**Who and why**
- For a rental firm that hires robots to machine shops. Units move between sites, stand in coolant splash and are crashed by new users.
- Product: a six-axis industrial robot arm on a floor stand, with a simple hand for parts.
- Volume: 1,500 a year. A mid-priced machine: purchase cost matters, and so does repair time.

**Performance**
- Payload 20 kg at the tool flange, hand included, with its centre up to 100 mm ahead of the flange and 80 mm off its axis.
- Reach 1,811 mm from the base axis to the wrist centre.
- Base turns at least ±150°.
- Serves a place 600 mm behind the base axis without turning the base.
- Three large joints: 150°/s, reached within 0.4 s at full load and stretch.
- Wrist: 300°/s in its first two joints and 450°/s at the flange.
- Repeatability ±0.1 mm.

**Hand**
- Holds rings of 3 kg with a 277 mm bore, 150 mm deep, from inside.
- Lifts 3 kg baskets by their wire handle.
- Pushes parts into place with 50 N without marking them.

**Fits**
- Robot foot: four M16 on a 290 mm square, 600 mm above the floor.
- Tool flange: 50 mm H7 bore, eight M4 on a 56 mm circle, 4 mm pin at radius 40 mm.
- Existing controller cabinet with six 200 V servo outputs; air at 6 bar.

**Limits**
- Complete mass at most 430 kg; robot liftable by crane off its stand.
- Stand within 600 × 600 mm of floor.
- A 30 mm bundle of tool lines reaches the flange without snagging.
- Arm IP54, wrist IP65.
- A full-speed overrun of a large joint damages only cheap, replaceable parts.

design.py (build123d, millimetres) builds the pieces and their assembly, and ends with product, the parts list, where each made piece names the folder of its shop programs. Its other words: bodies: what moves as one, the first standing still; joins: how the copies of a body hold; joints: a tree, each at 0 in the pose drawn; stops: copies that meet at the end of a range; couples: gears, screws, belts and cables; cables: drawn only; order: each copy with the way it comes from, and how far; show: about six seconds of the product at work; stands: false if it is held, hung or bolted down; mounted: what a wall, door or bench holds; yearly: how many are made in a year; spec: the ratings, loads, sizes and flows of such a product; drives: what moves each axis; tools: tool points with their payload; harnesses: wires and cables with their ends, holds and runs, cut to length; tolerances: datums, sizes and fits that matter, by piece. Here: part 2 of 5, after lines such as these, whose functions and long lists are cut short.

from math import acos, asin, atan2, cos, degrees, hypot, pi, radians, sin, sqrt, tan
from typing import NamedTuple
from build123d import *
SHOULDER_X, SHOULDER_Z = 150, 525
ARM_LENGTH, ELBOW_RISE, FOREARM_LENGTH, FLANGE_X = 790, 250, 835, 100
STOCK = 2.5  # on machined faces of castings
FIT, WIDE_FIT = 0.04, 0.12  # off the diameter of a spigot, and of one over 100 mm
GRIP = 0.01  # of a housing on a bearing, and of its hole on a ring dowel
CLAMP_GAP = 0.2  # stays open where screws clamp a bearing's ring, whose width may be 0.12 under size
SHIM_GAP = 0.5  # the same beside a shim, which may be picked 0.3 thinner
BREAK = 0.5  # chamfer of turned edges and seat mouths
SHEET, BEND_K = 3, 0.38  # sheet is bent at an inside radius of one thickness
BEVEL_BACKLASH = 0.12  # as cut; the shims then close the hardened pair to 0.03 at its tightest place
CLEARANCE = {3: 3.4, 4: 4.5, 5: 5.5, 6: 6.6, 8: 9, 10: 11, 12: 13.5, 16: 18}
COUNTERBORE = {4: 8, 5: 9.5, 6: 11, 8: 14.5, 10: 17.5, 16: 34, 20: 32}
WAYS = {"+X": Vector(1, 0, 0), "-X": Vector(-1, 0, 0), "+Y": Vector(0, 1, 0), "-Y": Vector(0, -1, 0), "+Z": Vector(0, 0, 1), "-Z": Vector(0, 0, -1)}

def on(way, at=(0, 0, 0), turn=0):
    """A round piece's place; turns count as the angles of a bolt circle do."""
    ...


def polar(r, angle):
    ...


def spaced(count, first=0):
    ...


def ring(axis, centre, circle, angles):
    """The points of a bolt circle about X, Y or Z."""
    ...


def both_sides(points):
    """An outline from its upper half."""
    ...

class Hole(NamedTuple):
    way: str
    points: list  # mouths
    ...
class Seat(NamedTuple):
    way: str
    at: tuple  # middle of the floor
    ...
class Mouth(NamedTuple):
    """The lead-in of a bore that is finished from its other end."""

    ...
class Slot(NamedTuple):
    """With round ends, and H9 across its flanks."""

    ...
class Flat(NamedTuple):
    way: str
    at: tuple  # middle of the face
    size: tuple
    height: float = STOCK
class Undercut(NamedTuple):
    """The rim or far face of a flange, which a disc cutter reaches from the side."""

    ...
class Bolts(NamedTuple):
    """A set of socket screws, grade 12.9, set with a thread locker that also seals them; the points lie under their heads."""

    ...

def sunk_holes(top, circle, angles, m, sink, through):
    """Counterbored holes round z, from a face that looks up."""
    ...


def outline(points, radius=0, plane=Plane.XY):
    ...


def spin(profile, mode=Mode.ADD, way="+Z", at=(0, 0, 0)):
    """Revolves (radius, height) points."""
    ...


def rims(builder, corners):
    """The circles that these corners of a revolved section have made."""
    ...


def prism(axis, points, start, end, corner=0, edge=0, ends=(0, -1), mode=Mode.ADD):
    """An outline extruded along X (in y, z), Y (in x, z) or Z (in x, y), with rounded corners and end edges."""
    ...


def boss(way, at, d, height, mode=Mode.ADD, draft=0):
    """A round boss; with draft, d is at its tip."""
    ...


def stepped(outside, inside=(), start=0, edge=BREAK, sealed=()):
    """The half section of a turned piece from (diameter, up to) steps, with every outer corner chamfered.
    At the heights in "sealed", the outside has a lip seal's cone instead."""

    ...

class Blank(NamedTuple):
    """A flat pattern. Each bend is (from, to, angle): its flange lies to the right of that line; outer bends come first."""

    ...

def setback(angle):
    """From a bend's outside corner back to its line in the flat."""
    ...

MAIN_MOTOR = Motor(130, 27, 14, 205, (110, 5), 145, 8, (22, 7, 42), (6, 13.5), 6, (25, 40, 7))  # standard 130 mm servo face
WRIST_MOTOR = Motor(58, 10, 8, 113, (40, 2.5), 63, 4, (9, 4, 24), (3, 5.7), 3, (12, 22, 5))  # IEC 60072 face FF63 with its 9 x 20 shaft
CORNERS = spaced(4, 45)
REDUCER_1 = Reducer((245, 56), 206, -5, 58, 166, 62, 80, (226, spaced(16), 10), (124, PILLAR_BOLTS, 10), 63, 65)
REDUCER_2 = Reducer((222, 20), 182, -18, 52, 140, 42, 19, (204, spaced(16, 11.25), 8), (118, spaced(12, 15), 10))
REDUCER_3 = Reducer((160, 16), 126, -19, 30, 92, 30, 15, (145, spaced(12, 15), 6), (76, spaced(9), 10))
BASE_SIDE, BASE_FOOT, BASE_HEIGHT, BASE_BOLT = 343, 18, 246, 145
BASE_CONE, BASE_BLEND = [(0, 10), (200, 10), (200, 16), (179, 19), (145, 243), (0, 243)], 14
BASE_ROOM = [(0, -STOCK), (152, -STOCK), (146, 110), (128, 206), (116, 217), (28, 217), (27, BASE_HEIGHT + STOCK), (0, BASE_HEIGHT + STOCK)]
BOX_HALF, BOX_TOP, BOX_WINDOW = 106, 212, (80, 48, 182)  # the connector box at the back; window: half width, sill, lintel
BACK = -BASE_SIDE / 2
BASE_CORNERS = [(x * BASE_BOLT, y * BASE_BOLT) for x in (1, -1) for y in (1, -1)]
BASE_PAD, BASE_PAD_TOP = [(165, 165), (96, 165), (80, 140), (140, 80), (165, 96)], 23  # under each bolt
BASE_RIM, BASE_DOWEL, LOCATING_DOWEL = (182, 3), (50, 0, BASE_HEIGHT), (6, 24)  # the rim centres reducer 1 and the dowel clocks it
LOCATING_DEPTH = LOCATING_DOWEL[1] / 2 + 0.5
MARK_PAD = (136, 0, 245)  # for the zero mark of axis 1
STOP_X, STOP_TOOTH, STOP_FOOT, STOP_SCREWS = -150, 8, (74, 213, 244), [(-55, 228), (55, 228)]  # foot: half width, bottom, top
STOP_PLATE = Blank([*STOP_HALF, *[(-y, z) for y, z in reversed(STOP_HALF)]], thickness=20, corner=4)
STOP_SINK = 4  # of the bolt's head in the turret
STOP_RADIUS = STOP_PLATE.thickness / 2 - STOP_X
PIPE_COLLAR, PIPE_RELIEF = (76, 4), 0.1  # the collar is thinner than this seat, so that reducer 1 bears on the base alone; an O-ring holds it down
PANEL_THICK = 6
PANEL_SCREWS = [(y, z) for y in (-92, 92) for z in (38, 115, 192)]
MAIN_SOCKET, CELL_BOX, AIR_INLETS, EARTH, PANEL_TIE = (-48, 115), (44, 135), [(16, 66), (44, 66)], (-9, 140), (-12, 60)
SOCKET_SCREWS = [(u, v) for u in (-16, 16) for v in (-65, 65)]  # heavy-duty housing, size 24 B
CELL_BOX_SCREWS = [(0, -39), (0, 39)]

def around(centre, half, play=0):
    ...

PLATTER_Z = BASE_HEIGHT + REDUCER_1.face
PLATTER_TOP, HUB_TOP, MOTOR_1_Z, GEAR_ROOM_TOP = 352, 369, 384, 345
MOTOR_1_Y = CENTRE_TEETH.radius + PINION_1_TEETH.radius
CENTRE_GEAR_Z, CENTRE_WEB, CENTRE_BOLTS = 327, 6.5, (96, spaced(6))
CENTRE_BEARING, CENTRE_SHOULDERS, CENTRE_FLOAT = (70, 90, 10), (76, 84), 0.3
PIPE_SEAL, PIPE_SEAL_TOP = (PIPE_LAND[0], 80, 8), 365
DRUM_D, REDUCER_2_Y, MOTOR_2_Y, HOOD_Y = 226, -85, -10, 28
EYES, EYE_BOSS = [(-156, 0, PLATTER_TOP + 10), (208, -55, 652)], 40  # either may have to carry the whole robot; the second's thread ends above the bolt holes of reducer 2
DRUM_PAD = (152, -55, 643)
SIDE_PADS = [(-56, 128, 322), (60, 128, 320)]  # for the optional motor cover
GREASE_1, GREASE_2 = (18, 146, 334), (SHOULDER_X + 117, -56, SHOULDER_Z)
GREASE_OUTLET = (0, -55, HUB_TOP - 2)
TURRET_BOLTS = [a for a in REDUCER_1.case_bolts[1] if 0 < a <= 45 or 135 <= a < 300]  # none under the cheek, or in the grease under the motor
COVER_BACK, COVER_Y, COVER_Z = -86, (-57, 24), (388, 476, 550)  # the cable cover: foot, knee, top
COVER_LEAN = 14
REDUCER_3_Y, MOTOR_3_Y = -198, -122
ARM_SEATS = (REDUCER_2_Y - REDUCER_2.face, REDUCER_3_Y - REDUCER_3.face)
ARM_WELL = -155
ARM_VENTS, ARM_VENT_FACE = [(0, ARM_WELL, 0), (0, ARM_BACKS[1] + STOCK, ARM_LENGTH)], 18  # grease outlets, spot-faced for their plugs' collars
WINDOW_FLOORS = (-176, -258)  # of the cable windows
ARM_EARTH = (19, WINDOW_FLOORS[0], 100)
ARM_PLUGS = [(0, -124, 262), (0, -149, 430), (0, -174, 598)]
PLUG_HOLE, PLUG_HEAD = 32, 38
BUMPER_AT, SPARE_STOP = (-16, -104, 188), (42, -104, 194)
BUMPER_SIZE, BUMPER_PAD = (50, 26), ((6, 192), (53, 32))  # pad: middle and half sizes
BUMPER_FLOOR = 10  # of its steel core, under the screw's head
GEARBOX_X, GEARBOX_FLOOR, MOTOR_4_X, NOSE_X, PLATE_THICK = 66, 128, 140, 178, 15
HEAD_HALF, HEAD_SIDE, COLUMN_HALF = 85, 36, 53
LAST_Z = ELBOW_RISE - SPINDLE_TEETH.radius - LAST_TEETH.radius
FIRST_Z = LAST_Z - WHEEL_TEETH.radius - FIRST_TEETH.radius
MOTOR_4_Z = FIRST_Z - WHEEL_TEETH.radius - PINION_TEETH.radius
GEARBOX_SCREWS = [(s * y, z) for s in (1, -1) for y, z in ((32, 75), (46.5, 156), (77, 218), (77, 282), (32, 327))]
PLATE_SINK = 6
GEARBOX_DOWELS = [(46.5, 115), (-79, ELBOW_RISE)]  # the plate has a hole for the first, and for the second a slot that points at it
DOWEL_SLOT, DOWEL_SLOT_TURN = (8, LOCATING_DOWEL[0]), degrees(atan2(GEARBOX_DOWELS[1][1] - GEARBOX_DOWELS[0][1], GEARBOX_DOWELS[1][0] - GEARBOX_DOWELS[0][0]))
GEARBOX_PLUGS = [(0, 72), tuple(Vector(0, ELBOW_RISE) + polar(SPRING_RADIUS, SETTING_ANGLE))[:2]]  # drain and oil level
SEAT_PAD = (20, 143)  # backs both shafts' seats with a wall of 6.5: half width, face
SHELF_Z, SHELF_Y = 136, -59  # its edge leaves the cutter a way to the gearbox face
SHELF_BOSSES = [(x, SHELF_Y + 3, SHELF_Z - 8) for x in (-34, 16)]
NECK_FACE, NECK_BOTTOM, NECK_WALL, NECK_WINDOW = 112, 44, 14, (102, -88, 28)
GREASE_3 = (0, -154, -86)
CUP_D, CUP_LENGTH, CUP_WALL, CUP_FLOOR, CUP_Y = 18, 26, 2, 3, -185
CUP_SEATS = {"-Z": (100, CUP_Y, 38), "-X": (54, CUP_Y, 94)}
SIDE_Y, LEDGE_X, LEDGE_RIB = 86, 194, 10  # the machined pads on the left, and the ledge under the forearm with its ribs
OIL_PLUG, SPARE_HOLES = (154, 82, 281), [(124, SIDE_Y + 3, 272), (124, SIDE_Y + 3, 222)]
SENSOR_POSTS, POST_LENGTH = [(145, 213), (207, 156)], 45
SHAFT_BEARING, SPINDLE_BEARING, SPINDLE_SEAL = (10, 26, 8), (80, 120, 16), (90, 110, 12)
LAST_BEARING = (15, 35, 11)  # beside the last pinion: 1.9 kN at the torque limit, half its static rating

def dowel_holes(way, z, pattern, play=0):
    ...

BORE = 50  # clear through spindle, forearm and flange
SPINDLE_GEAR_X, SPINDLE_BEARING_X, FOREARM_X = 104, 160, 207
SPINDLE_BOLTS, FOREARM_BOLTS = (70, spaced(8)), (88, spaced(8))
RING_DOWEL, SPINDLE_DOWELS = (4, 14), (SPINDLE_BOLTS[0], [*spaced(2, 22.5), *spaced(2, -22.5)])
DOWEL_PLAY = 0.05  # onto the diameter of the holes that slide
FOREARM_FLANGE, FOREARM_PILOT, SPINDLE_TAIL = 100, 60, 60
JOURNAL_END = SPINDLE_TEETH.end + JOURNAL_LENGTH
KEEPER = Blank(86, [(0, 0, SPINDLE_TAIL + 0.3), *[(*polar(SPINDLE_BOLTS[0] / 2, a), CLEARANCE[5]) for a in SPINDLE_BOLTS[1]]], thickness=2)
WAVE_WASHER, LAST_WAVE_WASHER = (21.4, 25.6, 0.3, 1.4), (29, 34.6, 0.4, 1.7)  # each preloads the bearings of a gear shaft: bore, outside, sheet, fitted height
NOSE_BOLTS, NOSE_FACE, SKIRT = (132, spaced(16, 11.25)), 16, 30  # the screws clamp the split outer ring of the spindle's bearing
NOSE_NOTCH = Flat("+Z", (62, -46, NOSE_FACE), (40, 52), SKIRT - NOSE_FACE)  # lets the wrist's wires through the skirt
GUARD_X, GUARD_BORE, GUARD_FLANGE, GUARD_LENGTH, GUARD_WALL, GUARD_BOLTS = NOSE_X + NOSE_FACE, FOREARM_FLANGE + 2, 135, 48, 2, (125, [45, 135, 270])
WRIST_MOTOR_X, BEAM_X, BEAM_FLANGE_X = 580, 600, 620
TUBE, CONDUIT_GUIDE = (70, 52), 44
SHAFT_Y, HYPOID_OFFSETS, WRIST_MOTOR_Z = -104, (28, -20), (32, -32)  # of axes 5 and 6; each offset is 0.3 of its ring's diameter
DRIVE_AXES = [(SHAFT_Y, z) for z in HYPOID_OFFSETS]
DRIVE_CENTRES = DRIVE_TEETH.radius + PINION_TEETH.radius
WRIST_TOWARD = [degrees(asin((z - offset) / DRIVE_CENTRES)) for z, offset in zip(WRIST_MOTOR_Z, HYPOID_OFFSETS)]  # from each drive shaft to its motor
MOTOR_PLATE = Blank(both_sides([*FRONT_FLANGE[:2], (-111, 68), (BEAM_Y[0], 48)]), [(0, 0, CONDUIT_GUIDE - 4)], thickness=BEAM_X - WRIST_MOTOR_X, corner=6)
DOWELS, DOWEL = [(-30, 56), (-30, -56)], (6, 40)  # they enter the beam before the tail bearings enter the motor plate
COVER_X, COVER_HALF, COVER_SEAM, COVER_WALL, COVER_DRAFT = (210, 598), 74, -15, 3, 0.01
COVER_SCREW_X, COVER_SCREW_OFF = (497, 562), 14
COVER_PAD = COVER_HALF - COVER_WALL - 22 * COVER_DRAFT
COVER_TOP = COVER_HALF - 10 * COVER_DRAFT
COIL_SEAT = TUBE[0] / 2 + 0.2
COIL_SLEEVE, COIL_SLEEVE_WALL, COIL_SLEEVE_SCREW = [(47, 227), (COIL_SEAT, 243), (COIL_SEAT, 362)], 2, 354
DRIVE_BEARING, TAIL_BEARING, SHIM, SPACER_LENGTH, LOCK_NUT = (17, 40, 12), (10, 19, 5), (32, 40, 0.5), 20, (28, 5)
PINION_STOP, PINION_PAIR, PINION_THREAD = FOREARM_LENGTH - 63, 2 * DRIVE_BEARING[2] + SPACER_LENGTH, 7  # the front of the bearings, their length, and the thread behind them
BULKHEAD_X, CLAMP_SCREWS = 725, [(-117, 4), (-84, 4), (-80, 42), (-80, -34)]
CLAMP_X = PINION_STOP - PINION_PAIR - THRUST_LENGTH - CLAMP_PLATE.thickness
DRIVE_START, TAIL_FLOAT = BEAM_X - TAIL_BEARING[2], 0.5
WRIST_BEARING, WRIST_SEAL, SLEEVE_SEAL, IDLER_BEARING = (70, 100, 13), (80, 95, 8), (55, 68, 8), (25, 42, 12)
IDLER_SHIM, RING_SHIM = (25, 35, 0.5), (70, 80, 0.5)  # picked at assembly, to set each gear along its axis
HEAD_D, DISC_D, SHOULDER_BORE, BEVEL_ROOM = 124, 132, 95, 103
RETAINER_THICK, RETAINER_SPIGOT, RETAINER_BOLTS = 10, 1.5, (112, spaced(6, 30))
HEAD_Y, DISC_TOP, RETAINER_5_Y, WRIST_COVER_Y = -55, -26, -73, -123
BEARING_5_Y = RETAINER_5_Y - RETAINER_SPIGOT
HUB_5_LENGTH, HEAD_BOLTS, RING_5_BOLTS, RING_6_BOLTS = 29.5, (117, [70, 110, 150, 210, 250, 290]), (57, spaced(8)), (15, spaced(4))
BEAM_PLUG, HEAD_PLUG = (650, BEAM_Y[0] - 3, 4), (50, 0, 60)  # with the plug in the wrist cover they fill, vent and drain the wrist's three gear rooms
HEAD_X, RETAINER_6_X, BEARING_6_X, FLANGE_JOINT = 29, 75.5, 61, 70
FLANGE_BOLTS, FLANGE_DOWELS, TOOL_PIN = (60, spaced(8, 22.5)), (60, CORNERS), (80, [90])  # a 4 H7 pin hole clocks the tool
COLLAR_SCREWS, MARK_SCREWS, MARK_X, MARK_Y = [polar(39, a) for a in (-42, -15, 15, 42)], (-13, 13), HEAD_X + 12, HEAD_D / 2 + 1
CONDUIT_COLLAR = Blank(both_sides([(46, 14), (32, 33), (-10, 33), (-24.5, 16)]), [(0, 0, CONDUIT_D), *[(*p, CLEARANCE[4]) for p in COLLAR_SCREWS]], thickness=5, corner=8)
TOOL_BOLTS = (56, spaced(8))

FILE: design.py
TOOL_FLANGE_CUTS = [*sunk_holes(FLANGE_X, *FLANGE_BOLTS, 4, 8, FLANGE_X - FLANGE_JOINT), Hole("+Z", ring("Z", (0, 0, FLANGE_X), *TOOL_BOLTS), 4, 9, "tap"),
                    dowel_holes("+Z", FLANGE_X, TOOL_PIN), dowel_holes("-Z", FLANGE_JOINT + SHIM_GAP, FLANGE_DOWELS, DOWEL_PLAY)]
HYPOID_5, HYPOID_6 = 54, 40  # ratios


class Bevel(NamedTuple):
    """A straight bevel gear with stub teeth; its apex lies at the origin. Lapped spiral teeth need a gear generator and a lapping machine"""

    teeth: int
    mate: int
    module: int = 3
    face: int = 9
    addendum: float = 2.5
    dedendum: float = 3.1

    @property
    def reach(self):
        return self.module * hypot(self.teeth, self.mate) / 2

    def point(self, height, across=0, share=1):
        """On the back cone, so far above the pitch cone; share scales it toward the apex."""
        cone = atan2(self.teeth, self.mate)
        return Vector(self.reach * sin(cone) + height * cos(cone), across, self.reach * cos(cone) - height * sin(cone)) * share

    def flank(self):
        """(height, half width) of a gap, from its root up: a spherical involute of 20 degrees."""
        cone = atan2(self.teeth, self.mate)
        base = asin(sin(cone) * cos(radians(20)))

        def unwound(slope):
            return acos(cos(slope) / cos(base)) / sin(base) - acos(tan(base) / tan(slope))

        points = []
        for height in (-self.dedendum, -2.5, -2, -1.5, -1, 0, 1, 2, self.addendum + 0.5):
            slope = cone + atan2(height, self.reach)
            half = (pi + BEVEL_BACKLASH / self.module) / 2 / self.teeth + unwound(slope) - unwound(cone)
            ray = Vector(sin(slope) * cos(half), sin(slope) * sin(half), cos(slope)).rotate(Axis.Y, -degrees(cone))
            points.append((self.reach * ray.X / ray.Z, self.reach * ray.Y / ray.Z))
        return points

    def rim(self):
        """Toe, heel and foot of the back cone, as (radius, height)."""
        corners = self.point(self.addendum, share=1 - self.face / self.reach), self.point(self.addendum), self.point(-6.5)
        return [(round(p.X, 2), round(p.Z, 2)) for p in corners]


FLANGE_BEVEL, IDLER_BEVEL = Bevel(30, 32), Bevel(32, 30)
FLANGE_RIM, IDLER_RIM = FLANGE_BEVEL.rim(), IDLER_BEVEL.rim()
IDLER_END, IDLER_TURN = HUB_5_LENGTH - HEAD_Y, 180 / IDLER_BEVEL.teeth
FLANGE_SEAT, IDLER_SEAT, IDLER_TIP = BEARING_6_X - RING_SHIM[2], -HEAD_Y - IDLER_SHIM[2], IDLER_END - SHIM_GAP
FLANGE_GEAR = [(25.2, 30), (25.8, 30), (27.5, 33), (27.5, FLANGE_RIM[0][1]), *FLANGE_RIM, (FLANGE_RIM[2][0], FLANGE_SEAT), (35, FLANGE_SEAT), (35, 69.5), (34.5, FLANGE_JOINT), (25, FLANGE_JOINT), (25, 30.2)]
FLANGE_GEAR_CUTS = [Hole("+Z", ring("Z", (0, 0, FLANGE_JOINT), *FLANGE_BOLTS), 4, 9.5, "tap"), dowel_holes("+Z", FLANGE_JOINT, FLANGE_DOWELS)]
IDLER_GEAR = [(0, IDLER_RIM[0][1]), *IDLER_RIM, (16, IDLER_RIM[2][1]), (16, IDLER_SEAT), (12.5, IDLER_SEAT), (12.5, IDLER_TIP - BREAK), (12, IDLER_TIP), (0, IDLER_TIP)]
RING_6_DOWELS, RING_6_POSITION = (17, CORNERS), 0.01  # shut in blind holes, which are jig-ground in both pieces, they centre the hypoid ring and carry its torque
IDLER_GEAR_CUTS = [Hole("+Z", ring("Z", (0, 0, IDLER_TIP), *RING_6_BOLTS), 4, 8.5, "tap"), dowel_holes("+Z", IDLER_TIP, RING_6_DOWELS)]
IDLER_TOLERANCES = {"datums": [[sum(IDLER_SHIM[:2]) / 4, 0, IDLER_SEAT], [IDLER_BEARING[0] / 2, 0, IDLER_SEAT + IDLER_BEARING[2] / 2]],  # shoulder and journal
                    "features": [{"at": list(p), "size": "H6", "position": RING_6_POSITION} for p in ring("Z", (0, 0, IDLER_TIP - RING_DOWEL[1] / 4), *RING_6_DOWELS)]}

# ---------------------------------------------------------------- gripper, in x from the flange and z
# An inside gripper: the jaws open, and the pads of the two splayed fingers press outward in a bore of about 277.
ADAPTER_LENGTH, ADAPTER_FLAT, GRIPPER_LENGTH, FINGER_THICK, JAW_STROKE = 40, 40, 30, 12, 6
ADAPTER = stepped([(BORE - FIT, 0), (100, ADAPTER_LENGTH)], [(42, ADAPTER_LENGTH)], start=-3)
ARM_HOLES = [(26, 8), (26, 20)]  # of hook and prongs
JAW_HOLES = [(80, 12), (80, 24)]
GRIPPER_BOLTS = (78, [70, 110, 250, 290])
HOOK = Blank([(17, 1), (35, 1), (35, 60), (46, 152), (0, 210), (-8, 204), (28, 146), (17, 60)], thickness=FINGER_THICK, corner=3)
LEFT_TIP, RIGHT_TIP, LONG_TIP, SHORT_TIP = ((-26, -164), -117), ((8, -148), -108), ((182, 180), 66), ((140, -72), -42)  # end and direction of each padded tip
PAD_LENGTH, TIP_HALF = 52, 9


def tip(end, angle, length=62):
    """The four corners of a straight tip."""
    plane = Plane(end, x_dir=polar(1, angle), z_dir=(0, 0, 1))
    return [tuple(plane.from_local_coords(p))[:2] for p in ((-length, -TIP_HALF), (0, -TIP_HALF), (0, TIP_HALF), (-length, TIP_HALF))]


LEFT_PRONG, RIGHT_PRONG = (Blank([(35, -1), (17, -1), (17, -52), *tip(*t), (37, -56)], thickness=FINGER_THICK, corner=3) for t in (LEFT_TIP, RIGHT_TIP))
LONG_FINGER = Blank([(73, 5), (89, 5), (92, 30), (152, 76), *tip(*LONG_TIP), (136, 102), (36, 102), (36, 62), (73, 50)], windows=[[(52, 73), (88, 56), (126, 88), (52, 88)]], thickness=FINGER_THICK, corner=3)
SHORT_FINGER = Blank([(89, -5), (73, -5), (73, -50), (44, -54), (48, -102), (62, -102), (60, -66), (84, -62), (86, -40), *tip(*SHORT_TIP, 56), (92, -17)], thickness=FINGER_THICK, corner=2)


def finger_holes(points, side):
    return [Hole("+Z", [(x, side * z, FINGER_THICK) for x, z in points], CLEARANCE[5], FINGER_THICK + 1)]


HOOK_CUTS, LEFT_PRONG_CUTS, RIGHT_PRONG_CUTS = (finger_holes(ARM_HOLES, side) for side in (1, -1, -1))
LONG_FINGER_CUTS, SHORT_FINGER_CUTS = finger_holes(JAW_HOLES, 1), finger_holes(JAW_HOLES, -1)


# ---------------------------------------------------------------- covers and brackets
# Sections of the forearm's covers: x, half height at the seam, y of the shoulder, y and half height of the upright face
LEFT_COVER = [(COVER_X[0], 68, 28, 68, 28), (355, COVER_HALF, 22, 70, 25), (COVER_X[1], COVER_HALF, 22, 70, 25)]
RIGHT_COVER = [(COVER_X[0], 68, -28, -68, 28), (272, 70.5, -29, -70, 28), (355, COVER_HALF, -113, -135, 50), (COVER_X[1], COVER_HALF, -113, -135, 50)]
SQUARE = setback(90)
BOX_X, BOX_Y, BOX_Z, BOX_DEPTH = (68, 205), SIDE_Y + 2 * SHEET, (-68, 92), 169
BOX_SCREWS, TOOL_SOCKET, AIR_OUTLET = [(181, 116), (124, 116)], (96, 36), (94, -14)
CONNECTOR_BOX = Blank(
    [(BOX_X[0], 74), (BOX_X[0], BOX_Z[0] - BOX_DEPTH), (BOX_X[1] - 7, BOX_Z[0] - BOX_DEPTH), (BOX_X[1] - 7, BOX_Z[0] + 7), (BOX_X[1] + BOX_DEPTH, BOX_Z[0] + 7), (BOX_X[1] + BOX_DEPTH, 20),
     (BOX_X[1] + 44, 20), (BOX_X[1] + 44, BOX_Z[1]), (88, BOX_Z[1])],
    [(*TOOL_SOCKET, 20.3), (*AIR_OUTLET, 12.3)],
    [((BOX_X[0], BOX_Z[0] + SQUARE), (BOX_X[1] - 7, BOX_Z[0] + SQUARE), 90), ((BOX_X[1] - SQUARE, BOX_Z[0] + 7), (BOX_X[1] - SQUARE, BOX_Z[1]), 90)])
BOX_HANGER = Blank(around((154, 102), (42, 26)), [(*p, CLEARANCE[6]) for p in BOX_SCREWS], corner=3)  # the box is welded onto it
CUFF_SCREWS, CUFF_TIE = [(88, 208), (103, 208)], (90, 176)  # the plate to which the sensor box's conduit is tied
CUFF_PLATE = Blank(around((89, 193), (21, 23)), [(*p, CLEARANCE[4]) for p in CUFF_SCREWS], windows=[around((CUFF_TIE[0], CUFF_TIE[1] + 9), (5, 3))], corner=2)
SENSOR_X, SENSOR_Z, SENSOR_DEPTH, SENSOR_SOCKET = (131, 226), (141, 200), 42, (22, 166)  # socket: behind the face, and z
SENSOR_Y = SIDE_Y + POST_LENGTH + SHEET
SENSOR_BOX = Blank(
    [(SENSOR_X[0] - SENSOR_DEPTH, SENSOR_Z[1]), (SENSOR_X[0] - SENSOR_DEPTH, SENSOR_Z[0] + 7), (SENSOR_X[0] + 7, SENSOR_Z[0] + 7), (SENSOR_X[0] + 7, SENSOR_Z[0] - SENSOR_DEPTH),
     (SENSOR_X[1], SENSOR_Z[0] - SENSOR_DEPTH), (SENSOR_X[1], SENSOR_Z[1]), (168, SENSOR_Z[1]), (152, 221), (SENSOR_X[0] + 7, 221), (SENSOR_X[0] + 7, SENSOR_Z[1])],
    [*[(*p, CLEARANCE[5]) for p in SENSOR_POSTS], (SENSOR_X[0] + 2 * SQUARE - SENSOR_SOCKET[0], SENSOR_SOCKET[1], 20.3)],
    [((SENSOR_X[0] + 7, SENSOR_Z[0] + SQUARE), (SENSOR_X[1], SENSOR_Z[0] + SQUARE), 90), ((SENSOR_X[0] + SQUARE, SENSOR_Z[1]), (SENSOR_X[0] + SQUARE, SENSOR_Z[0] + 7), 90)])
KNEE = COVER_Z[1] - setback(COVER_LEAN)
BROW = KNEE + (COVER_Z[2] - COVER_Z[1]) / cos(radians(COVER_LEAN)) - setback(COVER_LEAN) - setback(90 - COVER_LEAN)
COVER_EDGE, ROOF_EDGE, CABLE_COVER_SCREWS = COVER_Y[1] - 7, COVER_Y[1] - SHEET - 1, [(-16, 400), (-42, 400)]  # a straight driver passes beside the eye bolt
RAIL_Y, RAIL_Z, RAIL_WIDTH = (-156, -54), 376, 17  # an angle from the cover's foot keeps the harness from swinging out behind
RAIL_BEND = RAIL_Z + SQUARE
RAIL_EDGE = RAIL_BEND + SQUARE - RAIL_WIDTH
CABLE_COVER = Blank(
    [(COVER_Y[0], COVER_Z[0] + 14), (COVER_Y[0] - 14, COVER_Z[0] + 2), (RAIL_Y[0], COVER_Z[0] + 2), (RAIL_Y[0], RAIL_EDGE), (RAIL_Y[1], RAIL_EDGE), (RAIL_Y[1], COVER_Z[0]),
     (COVER_Y[1] + 70, COVER_Z[0]), (COVER_Y[1] + 70, COVER_Z[2]), (COVER_Y[1] + 15, COVER_Z[2]), (COVER_Y[1] + 3, KNEE + 24), (COVER_Y[1] + 3, KNEE - 4),
     (COVER_EDGE, KNEE - 4), (COVER_EDGE, KNEE + 4), (ROOF_EDGE, KNEE + 8), (ROOF_EDGE, BROW + 90), (COVER_Y[0], BROW + 90)],
    [(*p, CLEARANCE[6]) for p in CABLE_COVER_SCREWS],
    [((RAIL_Y[0], RAIL_BEND), (RAIL_Y[1], RAIL_BEND), 90), ((ROOF_EDGE, BROW), (COVER_Y[0], BROW), 90 - COVER_LEAN), ((COVER_EDGE, KNEE), (COVER_Y[0], KNEE), COVER_LEAN),
     ((COVER_Y[1] - SQUARE, COVER_Z[0]), (COVER_Y[1] - SQUARE, KNEE - 4), 90)])
STRAP_HALF, BRACKET_HALF, TIE_SCREWS = 12, 14, [(0, -6), (0, 6)]
STRAP_TIE, BRACKET_HEEL, BRACKET_TIE = 45, 14, 88  # from the screws to the tie, or to the bend and from there to the tie


def tie_strip(waist, half):
    """A strip with a waist for the cable tie."""
    return both_sides([(waist + 10, half), (waist + 4, half), (waist + 4, half - 4), (waist - 4, half - 4), (waist - 4, half), (-9, half)])


TIE_STRAP = Blank(tie_strip(STRAP_TIE, STRAP_HALF), [(*p, CLEARANCE[5]) for p in TIE_SCREWS])
TIE_BRACKET = Blank(tie_strip(BRACKET_HEEL + BRACKET_TIE - 2 * SQUARE, BRACKET_HALF), [(*p, CLEARANCE[5]) for p in TIE_SCREWS], [((BRACKET_HEEL - SQUARE, -BRACKET_HALF), (BRACKET_HEEL - SQUARE, BRACKET_HALF), 90)])
# Where the harness is tied: body, face, middle of the screws, and turn about it
BRACKETS = [("base", "+X", (BACK, *PANEL_TIE), 90), ("turret", "+Z", (-44, 0, HUB_TOP), 0), ("elbow", "+X", (NECK_FACE, -140, 82), 90)]
STRAPS = [("turret", "+Z", (-62, -92, PLATTER_TOP), -80), ("upper arm", "-Y", (0, WINDOW_FLOORS[0], 90), 90), ("upper arm", "-Y", (0, WINDOW_FLOORS[1], 732), -90),
          ("elbow", "+X", (LEDGE_X, 55, 124), 90), ("forearm", "-Y", (415, -38, 0), 140), ("turret", "+Z", (94, 63, PLATTER_TOP), 60), ("elbow", "+X", (84, -72, 8), 0)]
EQUIPMENT_SCREWS, VALVE_SCREWS = [(-30, -132), (30, -132)], [(-46, -52), (36, -52)]
EQUIPMENT_THICK = 5
EQUIPMENT_PLATE = Blank(around((-8, -93), (54, 50)), [(*p, CLEARANCE[6]) for p in EQUIPMENT_SCREWS], thickness=EQUIPMENT_THICK, corner=5)
EQUIPMENT_PLATE_CUTS = [Hole("+Z", [(*p, EQUIPMENT_THICK) for p in VALVE_SCREWS], 4, EQUIPMENT_THICK + 2, "tap")]
VALVE_AT, VALVE_SIZE = (-5, -77, SHELF_Z + EQUIPMENT_THICK), (102, 64, 48)

# ---------------------------------------------------------------- screws
SHOULDER = lambda y: (SHOULDER_X, y, SHOULDER_Z)  # points on axes 2, 3, 4 and 5
ELBOW = lambda y: (0, y, ARM_LENGTH)
ROLL = lambda x: (x, 0, ELBOW_RISE)
WRIST = lambda y: (FOREARM_LENGTH, y, 0)
PANEL_X = BACK - PANEL_THICK
WRIST_MOTORS = [(WRIST_MOTOR_X, SHAFT_Y + polar(DRIVE_CENTRES, a)[0], z) for a, z in zip(WRIST_TOWARD, WRIST_MOTOR_Z)]
BOLTS = {
    "Base bolt": Bolts("base", "+Z", [(*p, BASE_FOOT - 2) for p in BASE_CORNERS], 16, 45, BASE_FOOT - 2),
    "Stop plate screw": Bolts("base", "-X", [(STOP_X - STOP_PLATE.thickness, *p) for p in STOP_SCREWS], 16, 45, STOP_PLATE.thickness),
    "Stop bolt": Bolts("turret", "-Z", [(STOP_RADIUS, 0, PLATTER_Z + STOP_SINK)], 20, 30, 0),
    "Connector plate screw": Bolts("base", "-X", [(PANEL_X, *p) for p in PANEL_SCREWS], 5, 16, PANEL_THICK),
    "Main socket screw": Bolts("base", "-X", [(PANEL_X - 5, MAIN_SOCKET[0] + u, MAIN_SOCKET[1] + v) for u, v in SOCKET_SCREWS], 4, 10, 5),
    "Battery box screw": Bolts("base", "-X", [(PANEL_X - 5, CELL_BOX[0] + u, CELL_BOX[1] + v) for u, v in CELL_BOX_SCREWS], 4, 10, 5),
    "Axis 1 carrier bolt": Bolts("base", "+Z", ring("Z", (0, 0, BASE_HEIGHT + 52), *REDUCER_1.carrier_bolts[:2]), 10, 70, 52),
    "Axis 1 case bolt": Bolts("turret", "+Z", ring("Z", (0, 0, PLATTER_Z + 32), REDUCER_1.case_bolts[0], TURRET_BOLTS), 10, 50, 32),
    "Centre gear screw": Bolts("centre gear", "+Z", ring("Z", (0, 0, CENTRE_GEAR_Z + CENTRE_WEB), CENTRE_BOLTS[0], spaced(6, 90)), 5, 12, CENTRE_WEB),
    "Axis 1 motor screw": Bolts("turret", "+Z", ring("Z", (0, MOTOR_1_Y, MOTOR_1_Z + MAIN_MOTOR.plate), MAIN_MOTOR.circle, CORNERS), 8, 25, MAIN_MOTOR.plate),
    "Axis 2 motor screw": Bolts("turret", "+Y", ring("Y", SHOULDER(MOTOR_2_Y + MAIN_MOTOR.plate), MAIN_MOTOR.circle, CORNERS), 8, 25, MAIN_MOTOR.plate),
    "Axis 2 case bolt": Bolts("turret", "-Y", ring("Y", SHOULDER(REDUCER_2_Y - REDUCER_2.flange[1]), *REDUCER_2.case_bolts[:2]), 8, 35, REDUCER_2.flange[1]),
    "Cable cover screw": Bolts("turret", "-X", [(COVER_BACK, *p) for p in CABLE_COVER_SCREWS], 6, 12, SHEET),
    "Axis 2 carrier bolt": Bolts("upper arm", "-Y", ring("Y", (0, ARM_WELL, 0), *REDUCER_2.carrier_bolts[:2]), 10, 30, ARM_SEATS[0] - ARM_WELL),
    "Axis 3 carrier bolt": Bolts("upper arm", "-Y", ring("Y", ELBOW(ARM_SEATS[1] - 10), *REDUCER_3.carrier_bolts[:2]), 10, 20, 10),
    "Bumper screw": Bolts("upper arm", "+Y", [(BUMPER_AT[0], BUMPER_AT[1] + BUMPER_FLOOR, BUMPER_AT[2])], 16, 35, BUMPER_FLOOR),
    "Axis 3 case bolt": Bolts("elbow", "-Y", ring("Y", (0, REDUCER_3_Y - REDUCER_3.flange[1], 0), *REDUCER_3.case_bolts[:2]), 6, 30, REDUCER_3.flange[1]),
    "Axis 3 motor screw": Bolts("elbow", "+Y", ring("Y", (0, MOTOR_3_Y + MAIN_MOTOR.plate, 0), MAIN_MOTOR.circle, CORNERS), 8, 30, MAIN_MOTOR.plate),
    "Axis 4 motor screw": Bolts("elbow", "+X", ring("X", (MOTOR_4_X + WRIST_MOTOR.plate, 0, MOTOR_4_Z), WRIST_MOTOR.circle, CORNERS), 4, 14, WRIST_MOTOR.plate),
    "Gearbox plate screw": Bolts("elbow", "-X", [(GEARBOX_X - PLATE_THICK + PLATE_SINK, *p) for p in GEARBOX_SCREWS], 5, 20, PLATE_THICK - PLATE_SINK),
    "Nose ring screw": Bolts("elbow", "+X", ring("X", ROLL(NOSE_X + 7), *NOSE_BOLTS), 4, 16, 7 + CLAMP_GAP),
    "Wire guard screw": Bolts("elbow", "+X", ring("X", ROLL(GUARD_X + GUARD_WALL), *GUARD_BOLTS), 4, 10, GUARD_WALL),
    **{f"{side} cup screw": Bolts("elbow", way, [tuple(Vector(at) + WAYS[way] * CUP_FLOOR)], 5, 10, CUP_FLOOR) for side, (way, at) in zip(("Lower", "Upper"), CUP_SEATS.items())},
    "Cuff plate screw": Bolts("elbow", "+Y", [(x, HEAD_HALF + SHEET, z) for x, z in CUFF_SCREWS], 4, 10, SHEET),
    "Connector box screw": Bolts("elbow", "+Y", [(x, SIDE_Y + SHEET, z) for x, z in BOX_SCREWS], 6, 12, SHEET),
    "Sensor box screw": Bolts("elbow", "+Y", [(x, SENSOR_Y, z) for x, z in SENSOR_POSTS], 5, 10, SHEET),
    "Equipment plate screw": Bolts("elbow", "+Z", [(*p, SHELF_Z + EQUIPMENT_THICK) for p in EQUIPMENT_SCREWS], 6, 16, EQUIPMENT_THICK),
    "Valve screw": Bolts("elbow", "+Z", [(*p, VALVE_AT[2] + 35.5) for p in VALVE_SCREWS], 4, 40, 35.5),
    "Spindle gear screw": Bolts("forearm", "-X", ring("X", (SPINDLE_GEAR_X - JOURNAL_END - KEEPER.thickness, 0, 0), *SPINDLE_BOLTS), 5, 45, JOURNAL_END + KEEPER.thickness),
    "Forearm bolt": Bolts("forearm", "+X", ring("X", (FOREARM_X + 13, 0, 0), *FOREARM_BOLTS), 6, 20, 13),
    "Motor plate screw": Bolts("forearm", "+X", [(BEAM_X - 7, *p) for p in both_sides([(48, 18), (18, 50), (-39, 22)])], 6, 25, 13),
    "Wrist motor screw": Bolts("forearm", "-X", [p for x, y, z in WRIST_MOTORS for p in ring("X", (x - WRIST_MOTOR.plate, y, z), WRIST_MOTOR.circle, CORNERS)], 4, 16, WRIST_MOTOR.plate),
    "Beam bolt": Bolts("forearm", "+X", [(BEAM_FLANGE_X - 1, y, s * 43) for y in (-14, -46) for s in (1, -1)], 8, 35, BEAM_FLANGE_X - 1 - BEAM_X),
    "Beam outer bolt": Bolts("forearm", "-X", [(BEAM_X - 13, *p) for p in ((-111, 57), (-119, -48))], 6, 25, 13),
    "Clamp plate screw": Bolts("forearm", "-X", [(CLAMP_X, *p) for p in CLAMP_SCREWS], 4, 20, BULKHEAD_X - CLAMP_X),
    "Upper sleeve screw": Bolts("forearm", "+Z", [(COIL_SLEEVE_SCREW, 0, COIL_SEAT + COIL_SLEEVE_WALL)], 4, 8, COIL_SLEEVE_WALL),
    "Lower sleeve screw": Bolts("forearm", "-Z", [(COIL_SLEEVE_SCREW, 0, -COIL_SEAT - COIL_SLEEVE_WALL)], 4, 8, COIL_SLEEVE_WALL),
    "Cover top screw": Bolts("forearm", "+Z", [(x, COVER_SEAM + s * COVER_SCREW_OFF, COVER_TOP) for x in COVER_SCREW_X for s in (1, -1)], 5, 12, COVER_TOP - COVER_PAD),
    "Cover bottom screw": Bolts("forearm", "-Z", [(x, COVER_SEAM + s * COVER_SCREW_OFF, -COVER_TOP) for x in COVER_SCREW_X for s in (1, -1)], 5, 12, COVER_TOP - COVER_PAD),
    "Axis 5 retainer screw": Bolts("forearm", "+Y", ring("Y", WRIST(RETAINER_5_Y + 5), *RETAINER_BOLTS), 4, 12, 5 + CLAMP_GAP),
    "Wrist cover screw": Bolts("forearm", "-Y", ring("Y", WRIST(WRIST_COVER_Y - 4), RETAINER_BOLTS[0], spaced(6)), 4, 12, 4),
    "Axis 5 ring screw": Bolts("wrist", "-Y", ring("Y", (0, -IDLER_END - 4, 0), *RING_5_BOLTS), 4, 12, 4),
    "Axis 6 ring screw": Bolts("idler", "-Y", ring("Y", (0, -IDLER_END - 9, 0), RING_6_BOLTS[0], spaced(4, IDLER_TURN)), 4, 16, 9),
    "Wrist head screw": Bolts("wrist", "+Y", ring("Y", (0, HEAD_Y + 23.5, 0), *HEAD_BOLTS), 5, 30, 23.5),
    "Axis 6 retainer screw": Bolts("wrist", "+X", ring("X", (RETAINER_6_X + 5, 0, 0), *RETAINER_BOLTS), 4, 12, 5 + CLAMP_GAP),
    "Collar screw": Bolts("wrist", "-X", [(HEAD_X - CONDUIT_COLLAR.thickness, *p) for p in COLLAR_SCREWS], 4, 10, CONDUIT_COLLAR.thickness),
    "Mark plate screw": Bolts("wrist", "+Y", [(MARK_X, MARK_Y + SHEET, z) for z in MARK_SCREWS], 3, 8, SHEET),
    "Flange screw": Bolts("flange", "+X", ring("X", (-8, 0, 0), *FLANGE_BOLTS), 4, 30, 22),
    "Adapter screw": Bolts("flange", "+X", ring("X", (28, 0, 0), *TOOL_BOLTS), 4, 35, 28),
    "Gripper screw": Bolts("flange", "+X", ring("X", (ADAPTER_LENGTH + 20, 0, 0), *GRIPPER_BOLTS), 5, 30, 20),
    "Left prong screw": Bolts("flange", "+Y", [(x, ADAPTER_FLAT + FINGER_THICK, -z) for x, z in ARM_HOLES], 5, 20, FINGER_THICK),
    "Right prong screw": Bolts("flange", "-Y", [(x, -ADAPTER_FLAT - FINGER_THICK, s * z) for x, z in ARM_HOLES for s in (1, -1)], 5, 20, FINGER_THICK),
    "Long finger screw": Bolts("upper jaw", "+Y", [(x, FINGER_THICK / 2, z) for x, z in JAW_HOLES], 5, 20, FINGER_THICK),
    "Short finger screw": Bolts("lower jaw", "+Y", [(x, FINGER_THICK / 2, -z) for x, z in JAW_HOLES], 5, 20, FINGER_THICK),
}


# ---------------------------------------------------------------- what is machined on castings and plates
def laid_flat(cuts, x):
    """The features of a plate that stands across its link at x, in the plate's own frame."""
    ways, local = {"+X": "+Z", "-X": "-Z"}, lambda p: (p[1], p[2], p[0] - x)
    return [c._replace(way=ways[c.way], **({"points": [*map(local, c.points)]} if isinstance(c, Hole) else {"at": local(c.at)})) for c in cuts]


def tie_holes(body, depth=10):
    return [Hole(way, [tuple(round(v, 3) for v in (on(way, at, turn) * Pos(p)).position) for p in TIE_SCREWS], 5, depth, "tap") for link, way, at, turn in BRACKETS + STRAPS if link == body]


def bearing_seat(way, at, size):
    """An M7 seat, which grips the outer ring."""
    return Seat(way, at, size[1] - GRIP, size[2], 54 * (size[1] > 60), True)


def motor_pilot(face, wall):
    """The H7 pilot of motor 2 or 3, relieved behind, is finished in one holding with its reducer's seat."""
    (x, y, z), d, length = face, MAIN_MOTOR.spigot[0], MAIN_MOTOR.spigot[1] + 2
    return [Seat("-Y", (x, y - length, z), d + 2, wall - length, 100), Seat("-Y", (x, y + STOCK + 1, z), d, length + STOCK + 1, 100, True, 0), Mouth("+Y", face, d)]


def locating_holes(way, points):
    return Hole(way, points, LOCATING_DOWEL[0], LOCATING_DEPTH, "ream")


def spot(way, points, d):
    """Faces the tops of bosses."""
    return Hole(way, points, d, 0, "flat", STOCK + 0.5)

BASE_CUTS = [
    Flat("-Z", (0, 0, 0), (370, 370)),
    Flat("+Z", (0, 0, BASE_HEIGHT + BASE_RIM[1]), (190, 190)),
    Seat("+Z", (0, 0, BASE_HEIGHT), REDUCER_1.carrier, BASE_RIM[1], 50, True), locating_holes("+Z", [BASE_DOWEL]),
    Seat("+Z", (0, 0, BASE_HEIGHT - PIPE_COLLAR[1]), *PIPE_COLLAR, 50, True),
    BOLTS["Axis 1 carrier bolt"].tapped(33), BOLTS["Base bolt"].sunk(12), BOLTS["Base bolt"].clear(),
    Flat("-X", (BACK, 0, 110), (250, 250), 5), BOLTS["Connector plate screw"].tapped(),
    Flat("-X", (STOP_X, 0, STOP_FOOT[1] + 20), (2 * STOP_FOOT[0] + 36, 40)), BOLTS["Stop plate screw"].tapped(),
]
CONNECTOR_PLATE_CUTS = [
    Hole("+Z", [(y, z, PANEL_THICK) for name in ("Main socket screw", "Battery box screw") for _, y, z in BOLTS[name].points], 4, PANEL_THICK + 2, "tap"),
    Hole("+Z", [*[(PANEL_TIE[0] + v, PANEL_TIE[1], PANEL_THICK) for _, v in TIE_SCREWS], (*EARTH, PANEL_THICK)], 5, PANEL_THICK + 2, "tap"),
    Hole("+Z", [(*p, PANEL_THICK) for p in AIR_INLETS], 12.3, PANEL_THICK + 1),
]
TURRET_CUTS = [
    Flat("-Z", (30, 0, PLATTER_Z), (340, 280)), BOLTS["Stop bolt"].sunk(STOP_SINK), BOLTS["Stop bolt"].tapped(36),
    Seat("-Z", (0, 0, PLATTER_Z + 10), REDUCER_1.spigot, 10, 166, True),
    Seat("-Z", (0, 0, GEAR_ROOM_TOP + CENTRE_BEARING[2] + CENTRE_FLOAT), CENTRE_BEARING[1], CENTRE_BEARING[2] + CENTRE_FLOAT, 54, True),  # the ring slides in as the turret comes down on two guide studs
    Seat("-Z", (0, 0, PIPE_SEAL_TOP), PIPE_SEAL[1], 10 - CENTRE_FLOAT, 54, True),
    Seat("-Z", (0, 0, HUB_TOP + 1), 62, 5, 54),
    Flat("+Z", (0, MOTOR_1_Y, MOTOR_1_Z), (150, 138)),
    Seat("+Z", (0, MOTOR_1_Y, MOTOR_1_Z - 6), MAIN_MOTOR.spigot[0], 6, 50, True),
    BOLTS["Axis 1 motor screw"].tapped(), BOLTS["Axis 1 case bolt"].sunk(44, 21), BOLTS["Axis 1 case bolt"].clear(),
    spot("+Z", [*EYES, DRUM_PAD], 44), Hole("+Z", EYES, 16, 30, "tap"), Hole("+Z", [DRUM_PAD], 10, 20, "tap"), *tie_holes("turret"),
    Seat("-Y", SHOULDER(REDUCER_2_Y), DRUM_D + 4, STOCK, 172),
    Seat("-Y", SHOULDER(REDUCER_2_Y + 19), REDUCER_2.spigot, 19, 146, True), BOLTS["Axis 2 case bolt"].tapped(),
    *motor_pilot(SHOULDER(MOTOR_2_Y), 26),
    Seat("+Y", SHOULDER(MOTOR_2_Y), 174, STOCK, 100), BOLTS["Axis 2 motor screw"].tapped(),
    Hole("+Y", SIDE_PADS, 10, 10, "tap"), Hole("+Y", [GREASE_1], 10, 8, "tap"), Hole("+Y", [GREASE_1], 5, 30),
    Hole("+X", [GREASE_2], 10, 8, "tap"), Hole("+X", [GREASE_2], 5, 44),
    spot("+Z", [GREASE_OUTLET], 16), Hole("+Z", [GREASE_OUTLET], 10, 25, "tap"), BOLTS["Cable cover screw"].tapped(),
]
ARM_CUTS = [
    Seat("+Y", (0, ARM_SEATS[0] + 3, 0), 160, STOCK, 46),
    Seat("+Y", (0, ARM_SEATS[0], 0), REDUCER_2.carrier, 3, 46, True),
    Seat("+Y", ELBOW(ARM_SEATS[1] + 3), 163, 11, 46),
    Seat("+Y", ELBOW(ARM_SEATS[1]), REDUCER_3.carrier, 3, 46, True),
    Seat("+Y", BUMPER_AT, 56, STOCK + 1), BOLTS["Bumper screw"].tapped(34), Hole("+Y", [SPARE_STOP], 16, 16, "tap"),
    *[Seat("+Y", p, PLUG_HEAD + 1, 7, 24) for p in ARM_PLUGS], *[Seat("+Y", (x, y - 10, z), PLUG_HOLE, 10, 24) for x, y, z in ARM_PLUGS],
    BOLTS["Axis 2 carrier bolt"].sunk(STOCK + 1), BOLTS["Axis 2 carrier bolt"].clear(),
    BOLTS["Axis 3 carrier bolt"].sunk(26), BOLTS["Axis 3 carrier bolt"].clear(), *tie_holes("upper arm"), Hole("-Y", [ARM_EARTH], 5, 10, "tap"),
    spot("-Y", ARM_VENTS, ARM_VENT_FACE), Hole("-Y", ARM_VENTS, 10, 16.5, "tap"),
]
SHAFT_SEATS = [(0, FIRST_Z), (0, LAST_Z)]
ELBOW_CUTS = [
    Flat("-X", (GEARBOX_X, 0, 258), (190, 174)), Flat("-X", (GEARBOX_X, 4, 112), (116, 156)),
    *[bearing_seat("-X", (GEARBOX_FLOOR + SHAFT_BEARING[2], *p), SHAFT_BEARING) for p in SHAFT_SEATS],
    Hole("-X", [(GEARBOX_FLOOR + SHAFT_BEARING[2], *p) for p in SHAFT_SEATS], 20, 0.5, "flat"),
    BOLTS["Gearbox plate screw"].tapped(), locating_holes("-X", [(GEARBOX_X, *p) for p in GEARBOX_DOWELS]),
    Seat("+X", ROLL(NOSE_X - CLAMP_GAP), 156, STOCK + CLAMP_GAP, 104),
    Seat("+X", ROLL(SPINDLE_BEARING_X), SPINDLE_BEARING[1], NOSE_X - CLAMP_GAP - SPINDLE_BEARING_X, 104, True), BOLTS["Nose ring screw"].tapped(),
    Flat("+X", (MOTOR_4_X, 0, MOTOR_4_Z), (66, 66), SEAT_PAD[1] - MOTOR_4_X),
    Seat("+X", (MOTOR_4_X - 4, 0, MOTOR_4_Z), WRIST_MOTOR.spigot[0], 4, fit=True), Hole("+X", [(MOTOR_4_X - 4, 0, MOTOR_4_Z)], 24, 9, "flat"),
    BOLTS["Axis 4 motor screw"].tapped(), *tie_holes("elbow", 16),
    Seat("-Y", (0, REDUCER_3_Y, 0), 176, STOCK, 116),
    Seat("-Y", (0, REDUCER_3_Y + 20, 0), REDUCER_3.spigot, 20, 116, True), BOLTS["Axis 3 case bolt"].tapped(),
    *motor_pilot((0, MOTOR_3_Y, 0), 18),
    Flat("+Y", (0, MOTOR_3_Y, 0), (138, 138)), BOLTS["Axis 3 motor screw"].tapped(),
    spot("+Y", [(x, SIDE_Y, z) for x, z in BOX_SCREWS + SENSOR_POSTS], 22), BOLTS["Connector box screw"].tapped(), BOLTS["Cuff plate screw"].tapped(),
    Hole("+Y", [(x, SIDE_Y, z) for x, z in SENSOR_POSTS], 5, 10, "tap"),
    Hole("+Y", SPARE_HOLES + SHELF_BOSSES, 8, 8, "tap"), spot("+Y", [OIL_PLUG], 36), Hole("+Y", [OIL_PLUG], 16, 14, "tap"), Hole("+Y", [OIL_PLUG], 8, 44),
    BOLTS["Equipment plate screw"].tapped(), Hole("-Z", [GREASE_3], 10, 8, "tap"), Hole("-Z", [GREASE_3], 5, 18),
]
ELBOW_JIG_HOLES = [BOLTS["Lower cup screw"].tapped(), BOLTS["Upper cup screw"].tapped()]
NOSE_RING_CUTS = [NOSE_NOTCH, *sunk_holes(NOSE_FACE, *NOSE_BOLTS, 4, 9, NOSE_FACE), Hole("+Z", ring("Z", (0, 0, NOSE_FACE), *GUARD_BOLTS), 4, 9.5, "tap")]
GEARBOX_PLATE_CUTS = [
    *[Seat("+Z", (*p, PLATE_THICK - width - washer[3]), d, width + washer[3], fit=True) for p, (_, d, width), washer in zip(SHAFT_SEATS, (SHAFT_BEARING, LAST_BEARING), (WAVE_WASHER, LAST_WAVE_WASHER))],
    Slot("+Z", (*GEARBOX_DOWELS[1], PLATE_THICK - LOCATING_DEPTH), DOWEL_SLOT, LOCATING_DEPTH, DOWEL_SLOT_TURN),
    Hole("+Z", [(*GEARBOX_DOWELS[0], PLATE_THICK)], LOCATING_DOWEL[0], PLATE_THICK + 0.5, "ream"), Hole("+Z", [(*p, PLATE_THICK) for p in GEARBOX_PLUGS], 10, PLATE_THICK + 3.5, "tap"),
    Seat("+Z", (0, ELBOW_RISE, 2), PIPE_SEAL[1], PLATE_THICK - 2, fit=True), Seat("+Z", (0, ELBOW_RISE, -0.5), 74, 2.5),
    Hole("-Z", [(*p, PLATE_SINK) for p in GEARBOX_SCREWS], COUNTERBORE[5], 0, "flat", PLATE_SINK), Hole("-Z", [(*p, PLATE_SINK) for p in GEARBOX_SCREWS], CLEARANCE[5], PLATE_THICK - PLATE_SINK + 1),
]
MOTOR_PLATE_CUTS = laid_flat([
    Seat("+X", (WRIST_MOTOR_X - 0.5, 0, 0), CONDUIT_GUIDE, MOTOR_PLATE.thickness + 0.5, CONDUIT_GUIDE - 4, True, 2),  # the conduit slides over this mouth
    *[Seat("+X", (DRIVE_START - TAIL_FLOAT, *p), TAIL_BEARING[1], TAIL_BEARING[2] + TAIL_FLOAT, fit=True) for p in DRIVE_AXES],
    BOLTS["Beam bolt"].tapped(23), Hole("+X", [(BEAM_X, *p) for p in DOWELS], 6, 21, "ream"), BOLTS["Motor plate screw"].sunk(7), BOLTS["Motor plate screw"].clear(),
    *[Seat("-X", (x + 4, y, z), WRIST_MOTOR.spigot[0], 4, fit=True) for x, y, z in WRIST_MOTORS], Hole("-X", WRIST_MOTORS, 26, 21, "flat"),
    BOLTS["Wrist motor screw"].tapped(), BOLTS["Beam outer bolt"].sunk(7), BOLTS["Beam outer bolt"].clear(),
], WRIST_MOTOR_X)
FOREARM_CUTS = [
    Flat("+X", (WRIST_MOTOR_X, 8, 0), (130, 150)), BOLTS["Motor plate screw"].tapped(17), Hole("+X", [(WRIST_MOTOR_X, *p) for p in DOWELS], 6, 7, "ream"),
    Flat("-X", (FOREARM_X, 0, 0), (110, 110)), Seat("-X", (FOREARM_X + 4, 0, 0), FOREARM_PILOT, 4, 48, True),
    Hole("-X", ring("X", (FOREARM_X, 0, 0), *FOREARM_BOLTS), CLEARANCE[6], 14),
    Undercut("-X", (FOREARM_X - 1, 0, 0), FOREARM_FLANGE, FOREARM_FLANGE + 2 * STOCK, 18), Undercut("-X", (FOREARM_X + 13, 0, 0), 77, FOREARM_FLANGE),
    Hole("+X", ring("X", (WRIST_MOTOR_X, 0, 0), *FOREARM_BOLTS), COUNTERBORE[6], 15, "flat"),  # a straight driver's way to the forearm's bolts
    Flat("+Z", (530, COVER_SEAM, COVER_PAD), (110, 64)), BOLTS["Cover top screw"].tapped(),
    Flat("-Z", (530, COVER_SEAM, -COVER_PAD), (110, 64)), BOLTS["Cover bottom screw"].tapped(),
]
FOREARM_JIG_HOLES = [*tie_holes("forearm", 8), BOLTS["Upper sleeve screw"].tapped(11), BOLTS["Lower sleeve screw"].tapped(11)]
BEAM_CUTS = [
    Seat("+Y", WRIST(RETAINER_5_Y - CLAMP_GAP), HEAD_D + 1, 9, 86),
    Seat("+Y", WRIST(BEARING_5_Y - WRIST_BEARING[2]), WRIST_BEARING[1], WRIST_BEARING[2] + RETAINER_SPIGOT - CLAMP_GAP, 86, True),
    Seat("+Y", WRIST(-94), SHOULDER_BORE, 7, 86), BOLTS["Axis 5 retainer screw"].tapped(),
    Seat("-Y", WRIST(WRIST_COVER_Y), HEAD_D - 1, 9, 86), Seat("-Y", WRIST(-93), 100, -93 - WRIST_COVER_Y, 86, True), BOLTS["Wrist cover screw"].tapped(),
    spot("-Y", [BEAM_PLUG], 26), Hole("-Y", [BEAM_PLUG], 10, 11.5, "tap"),
    Flat("-X", (BEAM_X, -65, 0), (150, 160)), Hole("-X", [(BEAM_X, y, z) for _, y, z in WRIST_MOTORS], 26, 16, "flat"),
    Hole("-X", [(BULKHEAD_X, *p) for p in DRIVE_AXES], DRIVE_BEARING[1] + 1, 1, "flat", 1),
    Hole("-X", [(BULKHEAD_X, *p) for p in DRIVE_AXES], DRIVE_BEARING[1], PINION_STOP + SHIM[2] - BULKHEAD_X, "hone"),
    Hole("-X", [(PINION_STOP, *p) for p in DRIVE_AXES], 28, 24, "flat"), Hole("-X", [(PINION_STOP, *p) for p in DRIVE_AXES], 18, 34, "flat"), BOLTS["Clamp plate screw"].tapped(),
    Hole("-X", [(BEAM_X, y, z) for _, y, z in BOLTS["Beam bolt"].points], CLEARANCE[8], 21), BOLTS["Beam outer bolt"].tapped(), Hole("-X", [(BEAM_X, *p) for p in DOWELS], 6, 14.5, "ream"),
]
HEAD_CUTS = [
    Flat("-Y", (5, HEAD_Y, 0), (160, 150)), Seat("-Y", (0, -36, 0), BEVEL_ROOM, -36 - HEAD_Y, fit=True),
    Seat("+X", (RETAINER_6_X - CLAMP_GAP, 0, 0), 130, STOCK + CLAMP_GAP, 86), Seat("+X", (BEARING_6_X, 0, 0), WRIST_BEARING[1], RETAINER_6_X - CLAMP_GAP - BEARING_6_X, 86, True),
    Seat("+X", (38.5, 0, 0), SHOULDER_BORE, BEARING_6_X - 38.5, 56), Seat("+X", (30.5, 0, 0), *SLEEVE_SEAL[1:], 56, True),
    BOLTS["Axis 6 retainer screw"].tapped(), BOLTS["Wrist head screw"].sunk(29), Hole("-Y", BOLTS["Wrist head screw"].tapped().points, CLEARANCE[5], 24.5),
    spot("+Z", [HEAD_PLUG], 16), Hole("+Z", [HEAD_PLUG], 10, 16.5, "tap"), BOLTS["Mark plate screw"].tapped(), BOLTS["Collar screw"].tapped(6.2),
]
ADAPTER_CUTS = [
    *sunk_holes(ADAPTER_LENGTH, *TOOL_BOLTS, 4, 12, ADAPTER_LENGTH), Hole("+Z", ring("Z", (0, 0, ADAPTER_LENGTH), *GRIPPER_BOLTS), 5, 12, "tap"), dowel_holes("-Z", 0, TOOL_PIN),
    Flat("+X", (ADAPTER_FLAT, 0, 36), (90, 44), 10), Hole("+X", [(ADAPTER_FLAT, -z, x) for x, z in ARM_HOLES], 5, 9.5, "tap"),
    Flat("-X", (-ADAPTER_FLAT, 0, 36), (90, 44), 10), Hole("-X", [(-ADAPTER_FLAT, s * z, x) for x, z in ARM_HOLES for s in (1, -1)], 5, 9.5, "tap"),
]


# ================================================================ castings
def base_outside():
    with BuildPart() as base:
        spin(BASE_CONE)
        fillet(rims(base, BASE_CONE[3:5]), BASE_BLEND)
        extrude(outline(around((0, 0), (BASE_SIDE / 2 - 1,) * 2)), BASE_HEIGHT, taper=4.5, mode=Mode.INTERSECT)  # the flats on the cone
        extrude(outline(around((0, 0), (BASE_SIDE / 2,) * 2), 20, Plane.XY.offset(-STOCK)), BASE_FOOT + STOCK, taper=2)
        with BuildPart():
            box = extrude(outline(both_sides([(-40, BOX_HALF + 5), (BACK - 5, BOX_HALF + 5)]), 8, Plane.XY.offset(-STOCK)), BOX_TOP + STOCK, taper=0.7)
            fillet(box.edges().group_by(Axis.Z)[-1], 3)
        boss("+Z", (0, 0, 240), BASE_RIM[0], BASE_HEIGHT + BASE_RIM[1] + STOCK - 240, draft=10)
        for u, v in around((0, 0), (1, 1)):
            prism("Z", [(u * x, v * y) for x, y in BASE_PAD], 10, BASE_PAD_TOP, 14, 3, (-1,))
        prism("Z", around(MARK_PAD, (11, 22)), 220, MARK_PAD[2], 3)
        prism("Z", both_sides([(-108, STOP_FOOT[0] + 3), (STOP_X - STOCK, STOP_FOOT[0] + 3)]), BOX_TOP - 4, STOP_FOOT[2] + 1, 3)
    return base.part


def base_room():
    half, sill, lintel = BOX_WINDOW
    with BuildPart() as room:
        spin(BASE_ROOM)
        prism("X", [(half, sill), (half, lintel), (-half, lintel), (-half, sill)], BACK - 10, -100, 16)
    return room.part


def base_casting():
    with BuildPart() as base:
        add(base_outside())
        add(base_room(), mode=Mode.SUBTRACT)
    return base.part


def bumper_face(lean, along):
    """A point of the turret on the face that the bumper meets when the arm leans back so far."""
    angle, reach = degrees(atan2(BUMPER_AT[2], BUMPER_AT[0])) - lean, hypot(BUMPER_AT[0], BUMPER_AT[2])
    return tuple(Vector(SHOULDER_X, SHOULDER_Z) + polar(reach + along, angle) + polar(BUMPER_SIZE[0] / 2, angle + 90))[:2]
